**Hand-over after customer visit: moving half of an injection mould base**

The customer moulds small housings with one side opening. Their toolroom wants the moving half bought in, with its guide pillars and ejector plates, ready for their own core insert, slider, ejector pins and cooling. They need about 200 a year, in small batches, shipped oiled.

**Machine**
- Clamp force is 1,000 kN. There is 360 mm clear between the tie bars.
- Platen to parting face: 300 mm at most. Mass: 135 kg at most. It must hang from a hoist with its platen face upright.
- Toe clamps need two ledges, at least 20 mm deep and 25 to 35 mm thick.
- The central ejector rod is 35 mm across with an M16 end, and gives 30 kN. We need 35 mm of stroke, with 20 kN left for the ejector pins.

**Customer's parts**
- Insert: 100 x 130 mm, square corners, seated 95 mm below the parting face, centred 30 mm left of the base's centre. Melt pressure is 40 MPa over 75 cm². The insert's seat may sag 0.02 mm against its rim.
- Slider with gibs: 162 mm wide, 60 mm deep, running from the insert out through the right edge. Its floor needs a slot for a 30 mm key, 12 mm deep, with two M8 threads, then clearance for the angle pin.
- Walls and floors of both pockets: within 0.03 mm. Inserts and gibs are ground to suit.
- Fixed half: bushes for 25 mm pillars, bored to match each half we ship. Core and angle pin reach 65 mm past the parting face, and the halves must be guided before either engages. Side pull is up to 2 kN. The halves must close one way round only.

**Use**
- With the rod uncoupled, the ejector plates must be within 0.2 mm of home when the faces meet.
- Half a million shots. Worn guides must be changeable without machining.

We are a mould-base maker with sawing, turning, milling, grinding, spark and wire erosion and heat treatment. Foundries, forges, welders and standard-part suppliers are on call.

The designer's answer:

**1. What the half has to carry**

Melt pressure on the insert is 40 MPa x 7,500 mm² = 300 kN. The machine clamps with 1,000 kN and ejects with 30 kN. The seat's 0.02 mm sag limit is the hardest target, so the insert's support comes first.

**2. One thick core plate, not a frame on a backing plate**

A through-cut frame would be easier to mill. But a loose backing plate 270 wide and 45 thick, resting on spacers 162 mm apart, sags about 5FL³/(384EI) = 0.039 mm without supports. It also adds a ground joint. I mill the pocket blind in a 140 mm plate, which leaves a 45 mm floor joined to its walls.

Two 40 mm support pillars stand under the floor. I estimate 0.021 mm of sag without them and 0.015 mm with them, still to be tested. They are 90.02 mm high against 90 mm spacers, so they always bear. They stand at x = -20, not under the pocket's centre at -30. There, their 44 mm clearance holes would cut 1.3 mm into the ejector bushes' collar seats.

The plate is P20 at about 30 HRC, machined in that state, so no hardening follows to move the pockets.

**3. A 270 mm square outline**

The 162 mm slider pocket leaves a 54 mm wall on each side for pillars, return pins and springs. A 250 mm base leaves 44 mm. With 8 mm of steel kept outside them, the 42 mm spring seats would then run under the slider's floor, with only 5 mm between. On a 300 mm base the core and clamping plates alone add about 22 kg, which breaks the 135 kg limit. Two 25 mm ledges make the clamping plate 320 mm wide.

**4. Square inserts in milled pockets**

A cutter leaves round corners. Each insert corner gets a 20 mm relief, centred 7 mm inside both walls. It reaches 10 mm towards a corner 9.9 mm away, so a square insert seats. The slider pocket has 12 mm reliefs. Beyond the key slot, a cross slot up to 20 mm deep clears the angle pin's tip, which goes 5 mm below the slider floor.

**5. Guiding before anything engages**

Four 25 mm pillars stand 77 mm proud. The last 8 mm taper, so the full diameter reaches 69 mm, ahead of the 65 mm core and angle pin. If one pillar takes the whole 2 kN at that height, with its root 4.5 mm below the face, bending is 2,000 x 73.5 / 1,531 mm³ = 96 MPa. With a notch factor of 2 for the edge of the fit, that is about 190 MPa. The lower grease groove bears less: 2,000 x 49 / 1,321 mm³ = 74 MPa, or about 150 MPa with the same factor. Case-hardened 16MnCr5 bears about 400 MPa in fatigue.

One pillar is moved 2 mm, so a half turned round cannot close. Pillars go in from behind with a light fit. The head stops each pulling out, and a spacer stops it backing out. With the spacers off, a worn pillar presses out backwards.

**6. Ejector plates on their own guides**

On an upright platen the plates' weight, about 150 N, hangs sideways. Running them on the return pins would wear the pins' bushes in the core plate. Four bought 20 mm guide pins in bronze bushes carry it instead. At full stroke 34 mm of each 40 mm bush is still on its pin's full diameter.

The spacers are 90 mm high. Buttons (5), ejector plate (25) and retainer (20) leave 40 mm of stroke.

**7. Getting the plates home**

- **Return springs.** Each is 125 mm free, 115 mm fitted, 20 N/mm. Four give 4 x 10 x 20 = 800 N at rest, five times the plates' weight, and 4 x 50 x 20 = 4,000 N at full stroke. Travel is 50/125 = 40%, the long-life limit for this duty. A 100 mm spring would be squeezed by half. The length needs seats 75 mm deep in the core plate, which leaves 65 mm above them for the return pins' 30 mm bushes.
- **Return pins.** Rigid flush pins would push the plates home only as the faces meet, and a long one would hold the mould open. I let each pin float 3 mm on a cushion spring, with its tip 2.9 mm proud. The fixed half pushes the tips flush, and the cushions press the plates down with up to 4 x 5.9 x 62 = 1,460 N. If the plates stick, the pin heads meet the ejector plate and force them down. Solid, the tips lie 0.1 mm below the face, so the clamp force bears on the faces and not on the pins. At the tolerances' worst that gap is 0.03 mm, and the clamp force shortens the spacers by 0.02 mm and the core plate by about 0.015 mm, which could just close it. Before release the ejector plate's thickness and the pins' length must be held to ±0.01 mm, not ±0.02 mm, which leaves 0.05 mm; this is then to be tested.
- **Return pin bushes.** Bores cut straight into the core plate would need machining once worn. Each pin runs instead in a bought bronze bush, 20 x 26 x 30 mm, pressed in through the spring seat. A shoulder stops it 34 mm below the parting face, and the return spring stops it backing out. The hole beyond is 23 mm wide, so a drift can drive a worn bush out backwards.

**8. Holding the stack**

Four M14 screws run from the clamping plate through the spacers, 25 mm into the core plate. The rod can press the retainer against the core plate with 30 kN, or 7.5 kN a screw. Tightened to 150 N m, each holds about 150 / (0.2 x 0.014) = 54 kN. Separate 20 mm sleeves locate the plates. The spacers bear on about 22,000 mm², so 1,000 kN gives 45 MPa, low for C45, which yields at about 300 MPa.

**How each piece is made, at 200 a year**

- **Core plate:** sawn, milled, ground. It is held through the return pin holes, so pockets and pillar seats share one set-up. Their bush seats are reamed last, from behind.
- **Guide pillars:** turned, carburised, ground between centres.
- **Return pins:** turned from 100Cr6, hardened, ground to length as a set of four.
- **Spacers:** milled C45, ground as a pair to ±0.01 mm.
- **Clamping, ejector and retainer plates:** milled and bored C45, ground, tapped.
- **Stop buttons and support pillars:** turned C45, ground to height; the buttons are hardened first.
- **Bought:** springs, ejector guide pins, bushes, sleeves, screws.

**Assembly**

1. Press the pillars and the return pins' bushes into the core plate from behind.
2. Press the collared bushes into the ejector plate.
3. Turn the retainer over, drop in the return pins, stand the cushion springs on their heads, and screw on the ejector plate.
4. Slip on the return springs and slide the set into the core plate.
5. Fit sleeves and spacers.
6. Fit guide pins, buttons and support pillars to the clamping plate.
7. Lower it on and tighten the main screws crosswise against the springs.
8. Try the full stroke, and push each pin below the face.

**Check against the brief**

- Tie bars, 360 mm: met, 320 mm.
- Platen to parting face, 300 mm: met, 260 mm.
- Mass, 135 kg: met as shipped, about 118 kg. Steel filling both pockets adds about 18 kg, or 136 kg in all, so the customer must be asked whether the limit counts it; if so, the plates must be lightened.
- Hanging upright: to be tested. Eyebolt threads 15 and 180 mm from the platen face straddle the estimated centre of mass at 119 mm.
- Ledges: met, 25 deep and 30 thick.
- Rod: met, a 40 mm hole and an M16 thread.
- Stroke, 35 mm: met, 40 mm.
- Force left, 20 kN: met, 26 kN at full stroke before friction.
- Clamp force, 1,000 kN: met, 45 MPa on the spacers and about 140 MPa on the support pillars, which may stand 0.04 mm higher, against C45's 300 MPa.
- Seat sag, 0.02 mm: to be tested; estimate 0.015 mm. Against the platen it is about 0.025 mm, as the supports shorten too.
- Insert, slider and key sizes: met, 100 x 130 x 95 mm, 162 x 60 mm and 30 x 12 mm.
- Pockets within 0.03 mm: specified at ±0.025 mm, also on the two narrow shoulders at the slider pocket's inner end, which the general tolerance would leave at ±0.5 mm; to be tested on each plate.
- Guided before 65 mm: met, 69 mm, if the bushes' bores start within 4 mm of the parting face.
- Side pull, 2 kN: met, about 190 MPa at the root against 400 MPa.
- One way round: met, by the pillar moved 2 mm.
- Plates within 0.2 mm of home: met while they run freely, as the springs seat them. If they stick, 0.03 to 0.17 mm remains over the tolerances, and a jam of 7.5 kN a pin shortens the pins by 0.02 mm more and bends the plates, which could pass 0.2 mm. The tighter limits in section 7 bring the 0.17 mm down to 0.15 mm; the bending must still be worked out, and that case is to be tested.
- Half a million shots: the springs' travel suits a million; guide wear is to be tested.
- Guides changeable: met for the pillars, the return pins and their bushes, and the ejector guide pins and theirs.
- Ejector pins and cooling: holes left to the toolroom. The sag of a drilled floor isn't shown, and must be worked out once they are placed.
- Shipped oiled: not shown; an oiling step must be added to the assembly.

**Weak spots**

- Pillar positions are held to 0.04 mm, so fixed halves are matched, not interchangeable.
- The spring seats come within 8 mm of the plate's edge and about 6 mm of the slider pocket.
- The 23 mm holes leave a 1.5 mm gap round each return pin at the parting face, where dirt can collect. This stays open: a wiper ring must be added, or the customer asked whether regular cleaning will do.
- Rates and sizes of the bought springs, guides, bushes and sleeves must be confirmed with the supplier.

design.py (build123d, millimetres) builds the pieces and their assembly, and ends with product, the parts list, where each made piece names the folder of its shop programs. Its other words: bodies: what moves as one, the first standing still; joins: how the copies of a body hold; joints: a tree, each at 0 in the pose drawn; stops: copies that meet at the end of a range; springs: their two ends; order: each copy with the way it comes from, and how far; show: about six seconds of the product at work; part_of: the larger machine; yearly: how many are made in a year; spec: the ratings, loads, sizes and flows of such a product; tolerances: datums, sizes and fits that matter, by piece.

FILE: design.py
"""Moving half of a 270 x 270 injection mould base, pocketed for a core insert and one slider."""
from collections import namedtuple
from math import radians, tan

from build123d import *

# ISO metric coarse threads, with their tap drills
Thread = namedtuple("Thread", "d pitch drill")
M6, M8, M10 = Thread(6, 1, 5), Thread(8, 1.25, 6.8), Thread(10, 1.5, 8.5)
M12, M14, M16 = Thread(12, 1.75, 10.2), Thread(14, 2, 12), Thread(16, 2, 14)
RUN_OUT = 3  # pitches drilled past a blind thread

# Plates
BASE = 270
CORE_T = 140
SPACER_W, SPACER_H = 54, 90
CLAMP_T, LEDGE = 30, 25  # toe clamps hold the two ledges to the platen
RETAINER_T, EJECTOR_T, SIDE_GAP = 20, 25, 2
CLAMP_W = BASE + 2 * LEDGE
EJECTOR_W = BASE - 2 * (SPACER_W + SIDE_GAP)
EDGE, CORNER, MOUTH = 1, 1.5, 0.5  # chamfers of edges, corners and small holes
ROD_HOLE, ROD_THREAD = 40, M16  # the machine's ejector rod screws into the ejector plate, to push and pull

# Insert pocket; each relief lies INSET inside both its walls
POCKET_X, POCKET_W, POCKET_L, POCKET_DEPTH = -30, 100, 130, 95
POCKET_RELIEF, POCKET_INSET = 20, 7
STEP_X = POCKET_X + POCKET_W / 2

# Slider pocket, with the key slot and the cross slot in its floor
SLIDER_L, SLIDER_DEPTH = 162, 60
SLIDER_RELIEF, SLIDER_INSET = 12, 4
SHOULDER_Y = POCKET_L / 2 + 4  # on the shoulders at the inner end, between the reliefs
KEY_W, KEY_DEPTH, KEY_PITCH = 30, 12, 40
KEY_TAP = 16
CROSS_X, CROSS_W, CROSS_L, CROSS_R = 99, 22, 52, 6
WELL_W, WELL_DEPTH = 18, 20
WELL_X = CROSS_X + (CROSS_W - WELL_W) / 2
KEY_X = (STEP_X + CROSS_X - CROSS_W / 2) / 2
INSERT_FLOOR, SLIDER_FLOOR = CORE_T - POCKET_DEPTH, CORE_T - SLIDER_DEPTH

# Guide pillars to ISO 8017: 25 k6 in the plate, 25 g6 for the bushes of the fixed half
PILLAR_D, PILLAR_PITCH, PILLAR_PROUD, PILLAR_MOUTH = 25, 216, 77, 28
PILLAR_OFFSET = 2  # of one pillar, so that the mould closes one way round only
SEAT_D, GUIDE_D, SEAT_FIT = PILLAR_D + 0.01, PILLAR_D - 0.015, "H6"
PILLAR_HEAD_D, PILLAR_HEAD_H, PILLAR_CBORE = 32, 6, 33
SEAT_L, PILLAR_CLEAR = 60, 27  # the bore is relieved behind the seat
SEAT_LEAD = 3  # ground lead-in from the running diameter to the seat
TAPER_L, TAPER_ANGLE, TIP_R = 8, 10, 2
GROOVES, GROOVE_R, GROOVE_DEPTH = (20, 45), 1, 0.6  # grease grooves, above the plate
PILLAR_L = CORE_T + PILLAR_PROUD
SEAT_END = CORE_T - (PILLAR_MOUTH - PILLAR_D) / 2
TIP_D = GUIDE_D - 2 * TAPER_L * tan(radians(TAPER_ANGLE))

# Return pins, running in bronze bushes. A cushion spring lifts each tip proud: the fixed half pushes it flush,
# and so seats the ejector before the faces meet
PIN_BORE, PIN_PITCH_X, PIN_PITCH_Y, PIN_LIFT, PIN_CHAMFER = 20, 115, 212, 3, 0.8
PIN_D = PIN_BORE - 0.05
PIN_HEAD_D, PIN_HEAD_H, PIN_CBORE, PIN_CLEAR = 25, 8, 26, 20.5
# Their bushes, 26 s6, are pressed in from the spring seats; a worn one is driven out through the hole beyond
PIN_BUSH_D, PIN_BUSH_L, PIN_BUSH_SUNK, PIN_BUSH_OUT = 26, 30, 1, 23
PIN_BUSH_SEAT_D = PIN_BUSH_D + 0.03
PIN_UNDER = 0.1  # tip below the parting face with the head down on the ejector plate
HEAD_PLAY = 0.06  # under the pillars' heads, so that the plate shuts on the spacers
PIN_SUNK, PILLAR_SUNK = PIN_HEAD_H + PIN_LIFT, PILLAR_HEAD_H + HEAD_PLAY
HEAD_CHAMFER = 0.5

# Centre holes, DIN 332-A 2.5 x 5.3
CENTRE_D, CENTRE_MOUTH, CENTRE_ANGLE = 2.5, 5.3, 60
CENTRE_DEPTH, DRILL_POINT = 6, 118

# Stop buttons, each held by an ISO 10642 M6 screw that lies below its face
BUTTON_D, BUTTON_H, BUTTON_HOLE, BUTTON_MOUTH = 25, 5, 6.6, 14
BUTTON_SCREW_L, BUTTON_TAP = 16, 14
BUTTON_SCREW_HEAD = 2.24 * M6.d

# JIS B 5012 die springs (rate in N/mm); for a million strokes, extra light ones give 40% and medium ones 25%
DieSpring = namedtuple("DieSpring", "duty d bore free fitted rate seat")
RETURN_SPRING = DieSpring("extra light", 40, 22, 125, 115, 20, 42)
CUSHION_SPRING = DieSpring("medium", 16, 8, 25, 22, 62, 17)

# Ejector guides: a pin, 20 p6 in the clamping plate, runs F7/f7 in a bush whose collar lies between the ejector plates
LEADER_D, LEADER_L, LEADER_PITCH, LEADER_TAPER = 20, 115, 130, 5
LEADER_SEAT_D, LEADER_RUN_D = LEADER_D + 0.03, LEADER_D - 0.03
LEADER_HEAD_D, LEADER_HEAD_H, LEADER_CBORE, LEADER_SUNK = 25, 6, 26, 6.5
BUSH_D, BUSH_BORE, BUSH_L, BUSH_SEAT_L = 28, LEADER_D + 0.03, 40, 24
BUSH_SEAT_D, BUSH_SPIGOT_D = BUSH_D + 0.01, BUSH_D - 0.05  # k6 in the ejector plate, e7 in the retainer
COLLAR_D, COLLAR_H, COLLAR_CBORE, COLLAR_SUNK = 32, 6, 33, 6.2

# Centring sleeves, 20 f7, pass through the spacers into the clamping and core plates
SLEEVE_D, SLEEVE_BORE, SLEEVE_L, SLEEVE_PITCH = 20, 16, 120, 76
SLEEVE_PLAY, SLEEVE_END_PLAY = 0.03, 0.4
SLEEVE_SUNK = (SLEEVE_L + SLEEVE_END_PLAY - SPACER_H) / 2

# Support pillars under the insert pocket, a little higher than the spacers so that they always bear
SUPPORT_D, SUPPORT_H, SUPPORT_X, SUPPORT_PITCH, SUPPORT_TAP = 40, SPACER_H + 0.02, -20, 80, 20
SUPPORT_CLEAR = SUPPORT_D + 2 * SIDE_GAP

# ISO 4762 screws, class 12.9, with their clearance holes and counterbores
Screw = namedtuple("Screw", "thread length head key clear cbore sunk")
MAIN_SCREW = Screw(M14, 130, 21, 12, 15.5, 24, 15)
EJECTOR_SCREW = Screw(M10, 30, 16, 8, 11, 18, 11)
SUPPORT_SCREW = EJECTOR_SCREW._replace(sunk=MAIN_SCREW.sunk)
MAIN_PITCH, MAIN_TAP, EJECTOR_PITCH = 140, 28, 50

# ISO 3266 eyebolts: the core plate hangs level from its own, the whole half between that and the clamping plate's
CORE_EYE, CLAMP_EYE, EYE_Z, CORE_EYE_TAP, CLAMP_EYE_TAP = M16, M12, 60, 30, 24

# Heights in the stack
EJECTOR_Z = CLAMP_T + BUTTON_H
BUTTON_SCREW_Z = EJECTOR_Z - (BUTTON_MOUTH - BUTTON_SCREW_HEAD) / 2
RETAINER_Z = EJECTOR_Z + EJECTOR_T
SPRING_Z = RETAINER_Z + RETAINER_T
CORE_Z = CLAMP_T + SPACER_H
FACE_Z = CORE_Z + CORE_T
STROKE = CORE_Z - SPRING_Z
SPRING_SEAT_DEPTH = RETURN_SPRING.fitted - STROKE
PIN_Z = RETAINER_Z + PIN_LIFT
PIN_L = FACE_Z - PIN_UNDER - RETAINER_Z
CUSHION_Z = PIN_Z - CUSHION_SPRING.fitted
CUSHION_DEPTH = RETAINER_Z - CUSHION_Z


def four(pitch_x, pitch_y, x=0):
    """Corners of a rectangle, anticlockwise from the front right."""
    return [(x + i * pitch_x / 2, j * pitch_y / 2) for i, j in ((1, -1), (1, 1), (-1, 1), (-1, -1))]


# Hole patterns
PILLARS = [(PILLAR_PITCH / 2, PILLAR_OFFSET - PILLAR_PITCH / 2), *four(PILLAR_PITCH, PILLAR_PITCH)[1:]]
PINS = four(PIN_PITCH_X, PIN_PITCH_Y)
SPACER_X = (BASE - SPACER_W) / 2
MAIN_SCREWS = four(2 * SPACER_X, MAIN_PITCH)
SPACER_HOLES = [(0, -MAIN_PITCH / 2), (0, MAIN_PITCH / 2)]
SLEEVES = four(2 * SPACER_X, SLEEVE_PITCH)
SPACER_BORES = [(0, -SLEEVE_PITCH / 2), (0, SLEEVE_PITCH / 2)]
LEADERS = four(PIN_PITCH_X, LEADER_PITCH)
SUPPORTS = [(SUPPORT_X, -SUPPORT_PITCH / 2), (SUPPORT_X, SUPPORT_PITCH / 2)]
EJECTOR_SCREWS = four(EJECTOR_PITCH, PIN_PITCH_Y)
POCKET_RELIEFS = four(POCKET_W - 2 * POCKET_INSET, POCKET_L - 2 * POCKET_INSET, POCKET_X)
SLIDER_RELIEFS = [(STEP_X + SLIDER_INSET, side * (SLIDER_L / 2 - SLIDER_INSET)) for side in (-1, 1)]
KEY_HOLES = [(KEY_X - KEY_PITCH / 2, 0), (KEY_X + KEY_PITCH / 2, 0)]


def from_above(points, z):
    return Locations(*[(x, y, z) for x, y in points])


def from_below(points, z=0):
    return Locations(*[Location((x, y, z), (180, 0, 0)) for x, y in points])


def from_ends(z):
    return Locations(*[Plane((0, side * BASE / 2, z), z_dir=(0, side, 0)) for side in (-1, 1)])


def chamfered_hole(d, depth=None, mouth=None):
    CounterSinkHole(d / 2, (mouth or d + 2 * MOUTH) / 2, depth, counter_sink_angle=90)


def blind_thread(thread, depth):
    chamfered_hole(thread.d, depth)
    Hole(thread.drill / 2, depth + RUN_OUT * thread.pitch)


def screw_hole(screw):
    CounterBoreHole(screw.clear / 2, screw.cbore / 2, screw.sunk)


def slab(width, thickness):
    """A plate of the base's length on z = 0, chamfered all round."""
    with BuildPart() as plate:
        with BuildSketch() as outline:
            Rectangle(width, BASE)
            chamfer(outline.vertices(), CORNER)
        extrude(amount=thickness)
        chamfer(plate.edges().filter_by(Plane.XY), EDGE)
    return plate.part


def groove(d, z):
    """Takes a round groove out of a half section: for grease, or as wheel relief under a head."""
    with Locations((d / 2 - GROOVE_DEPTH + GROOVE_R, z)):
        Circle(GROOVE_R, mode=Mode.SUBTRACT)


def centre_holes(length):
    """Takes a centre hole out of each end of a half section."""
    cone = (CENTRE_MOUTH - CENTRE_D) / 2 / tan(radians(CENTRE_ANGLE / 2))
    point = CENTRE_D / 2 / tan(radians(DRILL_POINT / 2))
    hole = [(0, 0), (CENTRE_MOUTH / 2, 0), (CENTRE_D / 2, cone), (CENTRE_D / 2, CENTRE_DEPTH - point), (0, CENTRE_DEPTH)]
    Polygon(*hole, align=None, mode=Mode.SUBTRACT)
    Polygon(*[(r, length - z) for r, z in reversed(hole)], align=None, mode=Mode.SUBTRACT)


def make_core_plate():
    with BuildPart() as plate:
        add(slab(BASE, CORE_T))
        # Insert pocket
        with BuildSketch(Plane.XY.offset(CORE_T)):
            with Locations((POCKET_X, 0)):
                Rectangle(POCKET_W, POCKET_L)
            with Locations(*POCKET_RELIEFS):
                Circle(POCKET_RELIEF / 2)
        extrude(amount=-POCKET_DEPTH, mode=Mode.SUBTRACT)
        # Slider pocket, open to the right
        with BuildSketch(Plane.XY.offset(CORE_T)):
            with Locations((STEP_X, 0)):
                Rectangle(BASE / 2 - STEP_X, SLIDER_L, align=(Align.MIN, Align.CENTER))
            with Locations(*SLIDER_RELIEFS):
                Circle(SLIDER_RELIEF / 2)
        extrude(amount=-SLIDER_DEPTH, mode=Mode.SUBTRACT)
        # Slot and threads for the slider's guide key, ending in the cross slot
        with BuildSketch(Plane.XY.offset(SLIDER_FLOOR)):
            with Locations((STEP_X, 0)):
                Rectangle(CROSS_X - STEP_X, KEY_W, align=(Align.MIN, Align.CENTER))
            with Locations((CROSS_X, 0)):
                RectangleRounded(CROSS_W, CROSS_L, CROSS_R)
        extrude(amount=-KEY_DEPTH, mode=Mode.SUBTRACT)
        with from_above(KEY_HOLES, SLIDER_FLOOR - KEY_DEPTH):
            blind_thread(M8, KEY_TAP)
        # Deeper well in the cross slot
        with BuildSketch(Plane.XY.offset(SLIDER_FLOOR)):
            with Locations((WELL_X, 0)):
                RectangleRounded(WELL_W, CROSS_L, CROSS_R)
        extrude(amount=-WELL_DEPTH, mode=Mode.SUBTRACT)
        # Pillar seats and return pin holes
        with from_above(PILLARS, CORE_T):
            chamfered_hole(PILLAR_D, mouth=PILLAR_MOUTH)
        with from_above(PINS, CORE_T):
            chamfered_hole(PIN_BUSH_OUT)
        # Pillar heads, spring seats, lead-ins, bush seats, sleeves, main screws and eyebolts
        with from_below(PILLARS):
            CounterBoreHole(PILLAR_CLEAR / 2, PILLAR_CBORE / 2, PILLAR_SUNK, CORE_T - SEAT_L)
        with from_below(PINS):
            chamfered_hole(RETURN_SPRING.seat, SPRING_SEAT_DEPTH)
        with from_below(PILLARS, CORE_T - SEAT_L):
            chamfered_hole(PILLAR_D)
        with from_below(PINS, SPRING_SEAT_DEPTH):
            chamfered_hole(PIN_BUSH_D, PIN_BUSH_SUNK + PIN_BUSH_L)
        with from_below(SLEEVES):
            chamfered_hole(SLEEVE_D, SLEEVE_SUNK)
        with from_below(MAIN_SCREWS):
            blind_thread(M14, MAIN_TAP)
        with from_ends(EYE_Z):
            blind_thread(CORE_EYE, CORE_EYE_TAP)
    return plate.part


def make_guide_pillar():
    with BuildPart() as pillar:
        with BuildSketch(Plane.XZ) as section:
            Polygon((0, 0), (PILLAR_HEAD_D / 2, 0), (PILLAR_HEAD_D / 2, PILLAR_HEAD_H), (SEAT_D / 2, PILLAR_HEAD_H),
                    (SEAT_D / 2, SEAT_END - SEAT_LEAD), (GUIDE_D / 2, SEAT_END), (GUIDE_D / 2, PILLAR_L - TAPER_L),
                    (TIP_D / 2, PILLAR_L), (0, PILLAR_L), align=None)
            fillet(section.vertices().group_by(Axis.Y)[-1].sort_by(Axis.X)[-1], TIP_R)
            chamfer(section.vertices().group_by(Axis.X)[-1], HEAD_CHAMFER)
            groove(SEAT_D, PILLAR_HEAD_H + GROOVE_R)
            for height in GROOVES:
                groove(GUIDE_D, CORE_T + height)
            centre_holes(PILLAR_L)
        revolve(axis=Axis.Z)
    return pillar.part


def make_return_pin():
    with BuildPart() as pin:
        with BuildSketch(Plane.XZ) as section:
            Polygon((0, 0), (PIN_HEAD_D / 2, 0), (PIN_HEAD_D / 2, PIN_HEAD_H), (PIN_D / 2, PIN_HEAD_H),
                    (PIN_D / 2, PIN_L), (0, PIN_L), align=None)
            chamfer(section.vertices().group_by(Axis.Y)[-1].sort_by(Axis.X)[-1], PIN_CHAMFER)
            chamfer(section.vertices().group_by(Axis.X)[-1], HEAD_CHAMFER)
            groove(PIN_D, PIN_HEAD_H + GROOVE_R)
            centre_holes(PIN_L)
        revolve(axis=Axis.Z)
    return pin.part


def make_spacer_block():
    with BuildPart() as block:
        with Locations(Location((-SPACER_W / 2, 0, SPACER_H / 2), (0, 90, 0))):
            add(slab(SPACER_H, SPACER_W))
        with from_above(SPACER_HOLES, SPACER_H):
            chamfered_hole(MAIN_SCREW.clear)
        with from_above(SPACER_BORES, SPACER_H):
            chamfered_hole(SLEEVE_D)
    return block.part


def make_clamping_plate():
    with BuildPart() as plate:
        add(slab(CLAMP_W, CLAMP_T))
        with from_below([(0, 0)]):
            chamfered_hole(ROD_HOLE, mouth=ROD_HOLE + 2 * EDGE)
        with from_below(MAIN_SCREWS):
            screw_hole(MAIN_SCREW)
        with from_below(SUPPORTS):
            screw_hole(SUPPORT_SCREW)
        with from_below(LEADERS):
            CounterBoreHole(LEADER_D / 2, LEADER_CBORE / 2, LEADER_SUNK)
        with from_below(LEADERS, LEADER_SUNK):
            chamfered_hole(LEADER_D)
        with from_above(SLEEVES, CLAMP_T):
            chamfered_hole(SLEEVE_D, SLEEVE_SUNK)
        with from_ends(CLAMP_T / 2):
            blind_thread(CLAMP_EYE, CLAMP_EYE_TAP)
        with from_above(PINS, CLAMP_T):
            chamfered_hole(M6.d, BUTTON_TAP)
            Hole(M6.drill / 2)
    return plate.part


def make_retainer_plate():
    with BuildPart() as plate:
        add(slab(EJECTOR_W, RETAINER_T))
        with from_below(PINS):
            CounterBoreHole(PIN_CLEAR / 2, PIN_CBORE / 2, PIN_SUNK)
        with from_below(EJECTOR_SCREWS):
            chamfered_hole(EJECTOR_SCREW.thread.d)
        with from_below(LEADERS):
            CounterBoreHole(BUSH_D / 2, COLLAR_CBORE / 2, COLLAR_SUNK)
        with from_above(SUPPORTS, RETAINER_T):
            chamfered_hole(SUPPORT_CLEAR)
    return plate.part


def make_ejector_plate():
    with BuildPart() as plate:
        add(slab(EJECTOR_W, EJECTOR_T))
        with from_below(EJECTOR_SCREWS):
            screw_hole(EJECTOR_SCREW)
        with from_below([(0, 0)]):
            chamfered_hole(ROD_THREAD.d)
        with from_above(LEADERS, EJECTOR_T):
            chamfered_hole(BUSH_D)
        with from_above(SUPPORTS, EJECTOR_T):
            chamfered_hole(SUPPORT_CLEAR)
        with from_above(PINS, EJECTOR_T):
            Hole(CUSHION_SPRING.seat / 2, CUSHION_DEPTH)
    return plate.part


def make_support_pillar():
    with BuildPart() as pillar:
        Cylinder(SUPPORT_D / 2, SUPPORT_H, align=(Align.CENTER, Align.CENTER, Align.MIN))
        chamfer(pillar.edges().filter_by(GeomType.CIRCLE), HEAD_CHAMFER)
        with from_below([(0, 0)]):
            blind_thread(SUPPORT_SCREW.thread, SUPPORT_TAP)
    return pillar.part


def make_stop_button():
    with BuildPart() as button:
        Cylinder(BUTTON_D / 2, BUTTON_H, align=(Align.CENTER, Align.CENTER, Align.MIN))
        chamfer(button.edges().filter_by(GeomType.CIRCLE), HEAD_CHAMFER)
        with from_above([(0, 0)], BUTTON_H):
            chamfered_hole(BUTTON_HOLE, mouth=BUTTON_MOUTH)
    return button.part


def make_ejector_guide_pin():
    head, seat, run = LEADER_HEAD_D / 2, LEADER_SEAT_D / 2, LEADER_RUN_D / 2
    seat_end = LEADER_HEAD_H + CLAMP_T - LEADER_SUNK
    with BuildPart() as pin:
        with BuildSketch(Plane.XZ):
            Polygon((0, 0), (head, 0), (head, LEADER_HEAD_H), (seat, LEADER_HEAD_H), (seat, seat_end - SEAT_LEAD),
                    (run, seat_end), (run, LEADER_L - LEADER_TAPER), (run - EDGE, LEADER_L), (0, LEADER_L), align=None)
        revolve(axis=Axis.Z)
    return pin.part


def tube(bore, *steps):
    """A tube on z = 0, from (diameter, length) steps."""
    with BuildPart() as part:
        z = 0
        for d, length in steps:
            with BuildSketch(Plane.XY.offset(z)):
                Circle(d / 2)
                Circle(bore / 2, mode=Mode.SUBTRACT)
            extrude(amount=length)
            z += length
        ends = part.edges().group_by(Axis.Z)
        chamfer(ends[0] + ends[-1], MOUTH)
    return part.part


def make_ejector_bush():
    return tube(BUSH_BORE, (BUSH_SEAT_D, BUSH_SEAT_L), (COLLAR_D, COLLAR_H), (BUSH_SPIGOT_D, BUSH_L - BUSH_SEAT_L - COLLAR_H))


def make_pin_bush():
    return tube(PIN_BORE, (PIN_BUSH_SEAT_D, PIN_BUSH_L))


def make_centring_sleeve():
    return tube(SLEEVE_BORE, (SLEEVE_D - SLEEVE_PLAY, SLEEVE_L))


def make_die_spring(size):
    return tube(size.bore, (size.d, size.fitted))


def make_screw(size):
    d = size.thread.d
    with BuildPart() as screw:
        Cylinder(size.head / 2, d, align=(Align.CENTER, Align.CENTER, Align.MIN))
        Cylinder(d / 2, size.length, align=(Align.CENTER, Align.CENTER, Align.MAX))
        with BuildSketch(Plane.XY.offset(d)):
            RegularPolygon(size.key / 2, 6, major_radius=False)
        extrude(amount=-d / 2, mode=Mode.SUBTRACT)
    return screw.part


def make_button_screw():
    key, socket_depth, top = 4, 2.5, (Align.CENTER, Align.CENTER, Align.MAX)
    with BuildPart() as screw:
        Cone(M6.d / 2, BUTTON_SCREW_HEAD / 2, (BUTTON_SCREW_HEAD - M6.d) / 2, align=top)
        Cylinder(M6.d / 2, BUTTON_SCREW_L, align=top)
        with BuildSketch():
            RegularPolygon(key / 2, 6, major_radius=False)
        extrude(amount=-socket_depth, mode=Mode.SUBTRACT)
    return screw.part


if __name__ == "__main__":
    pillar, pin, support = make_guide_pillar(), make_return_pin(), make_support_pillar()
    leader, bush, sleeve = make_ejector_guide_pin(), make_ejector_bush(), make_centring_sleeve()
    pin_bush, spring, cushion = make_pin_bush(), make_die_spring(RETURN_SPRING), make_die_spring(CUSHION_SPRING)
    spacer, button, button_screw = make_spacer_block(), make_stop_button(), make_button_screw()
    main_screw, ejector_screw, support_screw = make_screw(MAIN_SCREW), make_screw(EJECTOR_SCREW), make_screw(SUPPORT_SCREW)
    head_down = (180, 0, 0)
    assembly = Compound(children=[
        Location((0, 0, CORE_Z)) * make_core_plate(),  # Core plate-1
        *[Location((x, y, CORE_Z + HEAD_PLAY)) * pillar for x, y in PILLARS],  # Guide pillar
        *[Location((x, y, CORE_Z + SPRING_SEAT_DEPTH + PIN_BUSH_SUNK)) * pin_bush for x, y in PINS],  # Pin bush
        *[Location((x, 0, CLAMP_T)) * spacer for x in (-SPACER_X, SPACER_X)],  # Spacer block
        Location((0, 0, 0)) * make_clamping_plate(),  # Clamping plate-1
        *[Location((x, y, CLAMP_T)) * button for x, y in PINS],  # Stop button
        *[Location((x, y, BUTTON_SCREW_Z)) * button_screw for x, y in PINS],  # Button screw, thread lock
        *[Location((x, y, MAIN_SCREW.sunk), head_down) * main_screw for x, y in MAIN_SCREWS],  # Main screw
        *[Location((x, y, CLAMP_T - SLEEVE_SUNK)) * sleeve for x, y in SLEEVES],  # Centring sleeve
        *[Location((x, y, CLAMP_T)) * support for x, y in SUPPORTS],  # Support pillar
        *[Location((x, y, SUPPORT_SCREW.sunk), head_down) * support_screw for x, y in SUPPORTS],  # Support screw, thread lock
        *[Location((x, y, LEADER_SUNK - LEADER_HEAD_H)) * leader for x, y in LEADERS],  # Ejector guide pin
        *[Location((x, y, RETAINER_Z - BUSH_SEAT_L)) * bush for x, y in LEADERS],  # Ejector bush
        Location((0, 0, EJECTOR_Z)) * make_ejector_plate(),  # Ejector plate-1
        Location((0, 0, RETAINER_Z)) * make_retainer_plate(),  # Retainer plate-1
        *[Location((x, y, PIN_Z)) * pin for x, y in PINS],  # Return pin
        *[Location((x, y, CUSHION_Z)) * cushion for x, y in PINS],  # Cushion spring
        *[Location((x, y, SPRING_Z)) * spring for x, y in PINS],  # Return spring
        *[Location((x, y, EJECTOR_Z + EJECTOR_SCREW.sunk), head_down) * ejector_screw for x, y in EJECTOR_SCREWS],  # Ejector screw, thread lock
    ])


def copies(name, count=4):
    return [f"{name}-{n + 1}" for n in range(count)]


def made(folder, material, finish="ground steel"):
    return {"folder": folder, "material": material, "finish": finish}


def bought(size):
    return {"bought": f"ISO4762 M{size.thread.d}x{size.length}", "finish": "blackened steel"}


def die_spring(size, colour):
    return {"bought": f"die spring JIS B 5012 {size.duty}, {size.d} x {size.bore}, free length {size.free}, {size.rate} N/mm",
            "material": "spring steel", "finish": f"{colour} paint"}


def limits(*features, **more):
    return {"general": "ISO 2768-mK", "features": features, **more}


def bores(points, z, fit="H7", zone=0.03, ra=0.8):
    return [{"at": [x, y, z], "size": fit, "position": zone, "ra": ra} for x, y in points]


def faces(points, z, place, **more):
    return [{"at": [x, y, z], "place": place, **more} for x, y in points]


def beside(points, r):
    return [(x + r, y) for x, y in points]


UP, DOWN = [0, 0, 1], [0, 0, -1]
CORE_ZONE, PIN_ZONE = 0.04, 0.1  # position zones; the fixed half's bush seats are bored to the pillars as measured
POCKET_PLACE = 0.025  # insert, gibs and key are ground to the pockets as measured
PIN_BODIES = {f"pin {n}": copy for n, copy in enumerate(copies("Return pin"), 1)}
product = {
    "name": "Injection mould base, moving half with guide pillars",
    "yearly": 200,
    # It stands on the bench as shipped; at work its ledges are clamped to an upright platen
    "part_of": "injection mould",
    "pieces": {
        "Core plate": made("core_plate", "tool steel P20"),
        "Guide pillar": made("guide_pillar", "case-hardening steel 16MnCr5"),
        "Return pin": made("return_pin", "bearing steel 100Cr6"),
        "Spacer block": made("spacer_block", "steel C45"),
        "Clamping plate": made("clamping_plate", "steel C45"),
        "Retainer plate": made("retainer_plate", "steel C45"),
        "Ejector plate": made("ejector_plate", "steel C45"),
        "Stop button": made("stop_button", "steel C45"),
        "Support pillar": made("support_pillar", "steel C45"),
        "Return spring": die_spring(RETURN_SPRING, "yellow"),
        "Cushion spring": die_spring(CUSHION_SPRING, "red"),
        "Ejector guide pin": {"bought": f"headed ejector guide pin {LEADER_D} x {LEADER_L}, p6 seat, f7, 60 HRC, ground",
                              "material": "bearing steel 100Cr6", "finish": "ground steel"},
        "Ejector bush": {"bought": f"oil-free ejector guide bush {LEADER_D} F7 x {BUSH_D} x {BUSH_L}, with centre collar",
                         "material": "bronze CuAl10", "finish": "bronze"},
        "Pin bush": {"bought": f"plain bronze bush {PIN_BORE} x {PIN_BUSH_D} x {PIN_BUSH_L}, s6 outside, bore H8 once pressed in",
                     "material": "bronze CuAl10", "finish": "bronze"},
        "Centring sleeve": {"bought": f"centring sleeve (tubular dowel) {SLEEVE_D} f7 x {SLEEVE_L}, hardened and ground",
                            "material": "case-hardening steel 16MnCr5", "finish": "ground steel"},
        "Main screw": bought(MAIN_SCREW),
        "Ejector screw, thread lock": bought(EJECTOR_SCREW),
        "Support screw, thread lock": bought(SUPPORT_SCREW),
        "Button screw, thread lock": {"bought": f"ISO10642 M{M6.d}x{BUTTON_SCREW_L}", "finish": "blackened steel"},
    },
    "bodies": {
        "frame": ["Core plate-1"],
        "ejector": ["Ejector plate-1", "Retainer plate-1", *copies("Ejector bush"), *copies("Cushion spring"),
                    *copies("Ejector screw, thread lock")],
        **{body: [copy] for body, copy in PIN_BODIES.items()},
    },
    "joins": [[copy, plate, "press"] for piece, plate in (("Guide pillar", "Core plate-1"), ("Pin bush", "Core plate-1"),
                                                          ("Ejector guide pin", "Clamping plate-1"),
                                                          ("Ejector bush", "Ejector plate-1")) for copy in copies(piece)],
    "joints": [{"name": "eject", "type": "slide", "on": "frame", "moves": "ejector",
                "at": [0, 0, EJECTOR_Z], "axis": UP, "range": [0, STROKE]},
               *[{"name": body, "type": "slide", "on": "ejector", "moves": body,
                  "at": [x, y, PIN_Z], "axis": UP, "range": [-PIN_LIFT, 0]} for body, (x, y) in zip(PIN_BODIES, PINS)]],
    "stops": [{"joint": "eject", "at": 0, "between": ["Ejector plate-1", "Stop button-1"]},
              {"joint": "eject", "at": STROKE, "between": ["Retainer plate-1", "Core plate-1"]},
              *[{"joint": body, "at": end, "between": [copy, plate]} for body, copy in PIN_BODIES.items()
                for end, plate in ((0, "Retainer plate-1"), (-PIN_LIFT, "Ejector plate-1"))]],
    "springs": [*[{"copy": copy, "from": ["ejector", [x, y, SPRING_Z]], "to": ["frame", [x, y, CORE_Z + SPRING_SEAT_DEPTH]]}
                  for copy, (x, y) in zip(copies("Return spring"), PINS)],
                *[{"copy": copy, "from": ["ejector", [x, y, CUSHION_Z]], "to": [body, [x, y, PIN_Z]]}
                  for copy, body, (x, y) in zip(copies("Cushion spring"), PIN_BODIES, PINS)]],
    "order": [
        {"put": ["Core plate-1"]},
        {"put": copies("Guide pillar"), "from": DOWN, "travel": PILLAR_L + 10},
        {"put": copies("Pin bush"), "from": DOWN, "travel": SPRING_SEAT_DEPTH + PIN_BUSH_L + 10},
        {"group": "bushed plate", "steps": [
            {"put": ["Ejector plate-1"]},
            {"put": copies("Ejector bush"), "from": UP, "travel": BUSH_L}]},
        {"group": "ejector set", "steps": [
            {"put": ["Retainer plate-1"]},
            {"put": copies("Return pin"), "from": DOWN, "travel": PIN_L + 10},
            {"put": copies("Cushion spring"), "from": DOWN, "travel": EJECTOR_T},
            {"put": ["@bushed plate"], "from": DOWN, "travel": BUSH_L},
            {"put": copies("Ejector screw, thread lock"), "from": DOWN, "travel": EJECTOR_SCREW.length + EJECTOR_T},
            {"put": copies("Return spring"), "from": UP, "travel": PIN_L}]},
        {"put": ["@ejector set"], "from": DOWN, "travel": PIN_L + 10},
        {"put": copies("Centring sleeve"), "from": DOWN, "travel": SLEEVE_L},
        {"put": copies("Spacer block", 2), "from": DOWN, "travel": SLEEVE_L},
        {"group": "back plate", "steps": [
            {"put": ["Clamping plate-1"]},
            {"put": copies("Ejector guide pin"), "from": DOWN, "travel": LEADER_L + 10},
            {"put": copies("Stop button"), "from": UP, "travel": BUTTON_H + 10},
            {"put": copies("Button screw, thread lock"), "from": UP, "travel": BUTTON_SCREW_L + 10},
            {"put": copies("Support pillar", 2), "from": UP, "travel": SPACER_H},
            {"put": copies("Support screw, thread lock", 2), "from": DOWN, "travel": SUPPORT_SCREW.length + CLAMP_T}]},
        {"put": ["@back plate"], "from": DOWN, "travel": CORE_Z},
        {"put": copies("Main screw"), "from": DOWN, "travel": MAIN_SCREW.length + CLAMP_T},
    ],
    # One shot: eject and return; the closing mould pushes the pins flush, and lets them go as it opens
    "show": [*[{"move": {"eject": to}, "seconds": 2} for to in (STROKE, 0)],
             *[{"move": dict.fromkeys(PIN_BODIES, to), "seconds": 1} for to in (PIN_UNDER - PIN_LIFT, 0)]],
    "tolerances": {
        "Core plate": limits(*bores(PILLARS, CORE_T - SEAT_L / 2, SEAT_FIT, CORE_ZONE),
                             *bores(PINS, SPRING_SEAT_DEPTH + PIN_BUSH_L / 2, zone=PIN_ZONE),
                             *bores(SLEEVES, SLEEVE_SUNK / 2, zone=CORE_ZONE),
                             *faces(beside(PILLARS, PILLAR_HEAD_D / 2 - 1), PILLAR_SUNK, 0.03),
                             *faces([(-SPACER_X, 0)], CORE_T, 0.01),
                             # Insert pocket: floor and four walls
                             *faces([(POCKET_X, 0)], INSERT_FLOOR, POCKET_PLACE, ra=1.6),
                             *faces([(POCKET_X - POCKET_W / 2, 0), (STEP_X, 0), (POCKET_X, -POCKET_L / 2), (POCKET_X, POCKET_L / 2)],
                                    INSERT_FLOOR + 10, POCKET_PLACE, ra=1.6),
                             # Slider pocket: floor and walls; key slot: floor and flanks
                             *faces([(KEY_X, SLIDER_L / 4)], SLIDER_FLOOR, POCKET_PLACE, ra=0.8),
                             *faces([(KEY_X, -SLIDER_L / 2), (KEY_X, SLIDER_L / 2)], CORE_T - SLIDER_DEPTH / 2, POCKET_PLACE, ra=1.6),
                             *faces([(STEP_X, -SHOULDER_Y), (STEP_X, SHOULDER_Y)], CORE_T - SLIDER_DEPTH / 2, POCKET_PLACE, ra=1.6),
                             *faces([(KEY_X, 0)], SLIDER_FLOOR - KEY_DEPTH, 0.05),
                             *faces([(KEY_X, -KEY_W / 2), (KEY_X, KEY_W / 2)], SLIDER_FLOOR - KEY_DEPTH / 2, POCKET_PLACE, ra=1.6),
                             datums=[[0, 0, 0], [-BASE / 2, 0, CORE_T / 2], [POCKET_X, -BASE / 2, CORE_T / 2]]),
        "Guide pillar": limits({"at": [SEAT_D / 2, 0, CORE_T / 2], "size": "js5", "ra": 0.8},
                               {"at": [GUIDE_D / 2, 0, CORE_T + GROOVES[0] / 2], "size": "js5", "ra": 0.4},
                               *faces([(PILLAR_HEAD_D / 2 - 1, 0)], PILLAR_HEAD_H, 0.02)),
        "Return pin": limits({"at": [PIN_D / 2, 0, PIN_L / 2], "size": "h6", "ra": 0.4},
                             *faces([(PIN_D / 4, 0)], PIN_L, 0.02), datums=[[PIN_D / 4, 0, 0]]),
        "Spacer block": limits(*bores(SPACER_BORES, SPACER_H / 2), *faces([(0, 0)], SPACER_H, 0.01), datums=[[0, 0, 0]]),
        "Support pillar": limits(*faces([(0, 0)], SUPPORT_H, 0.01), datums=[[SUPPORT_D / 4, 0, 0]]),
        "Stop button": limits(*faces([(BUTTON_D / 2 - 2, 0)], BUTTON_H, 0.01), datums=[[BUTTON_D / 2 - 2, 0, 0]]),
        "Clamping plate": limits(*bores(SLEEVES + LEADERS, CLAMP_T - SLEEVE_SUNK / 2),
                                 *faces([(SPACER_X, 0)], CLAMP_T, 0.01), datums=[[SPACER_X, 0, 0]]),
        "Ejector plate": limits(*bores(LEADERS, EJECTOR_T / 2), *faces([(ROD_HOLE, 0)], EJECTOR_T, 0.02),
                                datums=[[ROD_HOLE, 0, 0]]),
        "Retainer plate": limits(*bores(LEADERS, RETAINER_T - 5), *bores(PINS, RETAINER_T - 5, "H12", PIN_ZONE, ra=6.3),
                                 *faces(beside(LEADERS, COLLAR_D / 2 - 1), COLLAR_SUNK, 0.05), datums=[[0, 0, 0]]),
    },
    "spec": {
        "size": [CLAMP_W, BASE, FACE_Z + PILLAR_PROUD],
        "grams": 118000,
        "mates": [["Guide pillar-1", "ISO 8017 guide pillar 25"], ["Core plate-1", "M16"], ["Core plate-1", "M8"],
                  ["Clamping plate-1", "M12"], ["Ejector plate-1", "M16"]],
        "work": [{"drive": "eject", "by": "fluid", "out": "eject", "travel": STROKE, "newtons": 10000, "rated": 30000}],
        # Melt pressure, clamp and ejector; the toolmaker's insert would pass the first to the pocket floor
        "loads": [{"on": "Core plate-1", "newtons": 300000, "way": DOWN, "at": [POCKET_X, 0, FACE_Z - POCKET_DEPTH]},
                  {"on": "Core plate-1", "newtons": 1000000, "way": DOWN},
                  {"joint": "eject", "newtons": 30000}],
    },
}
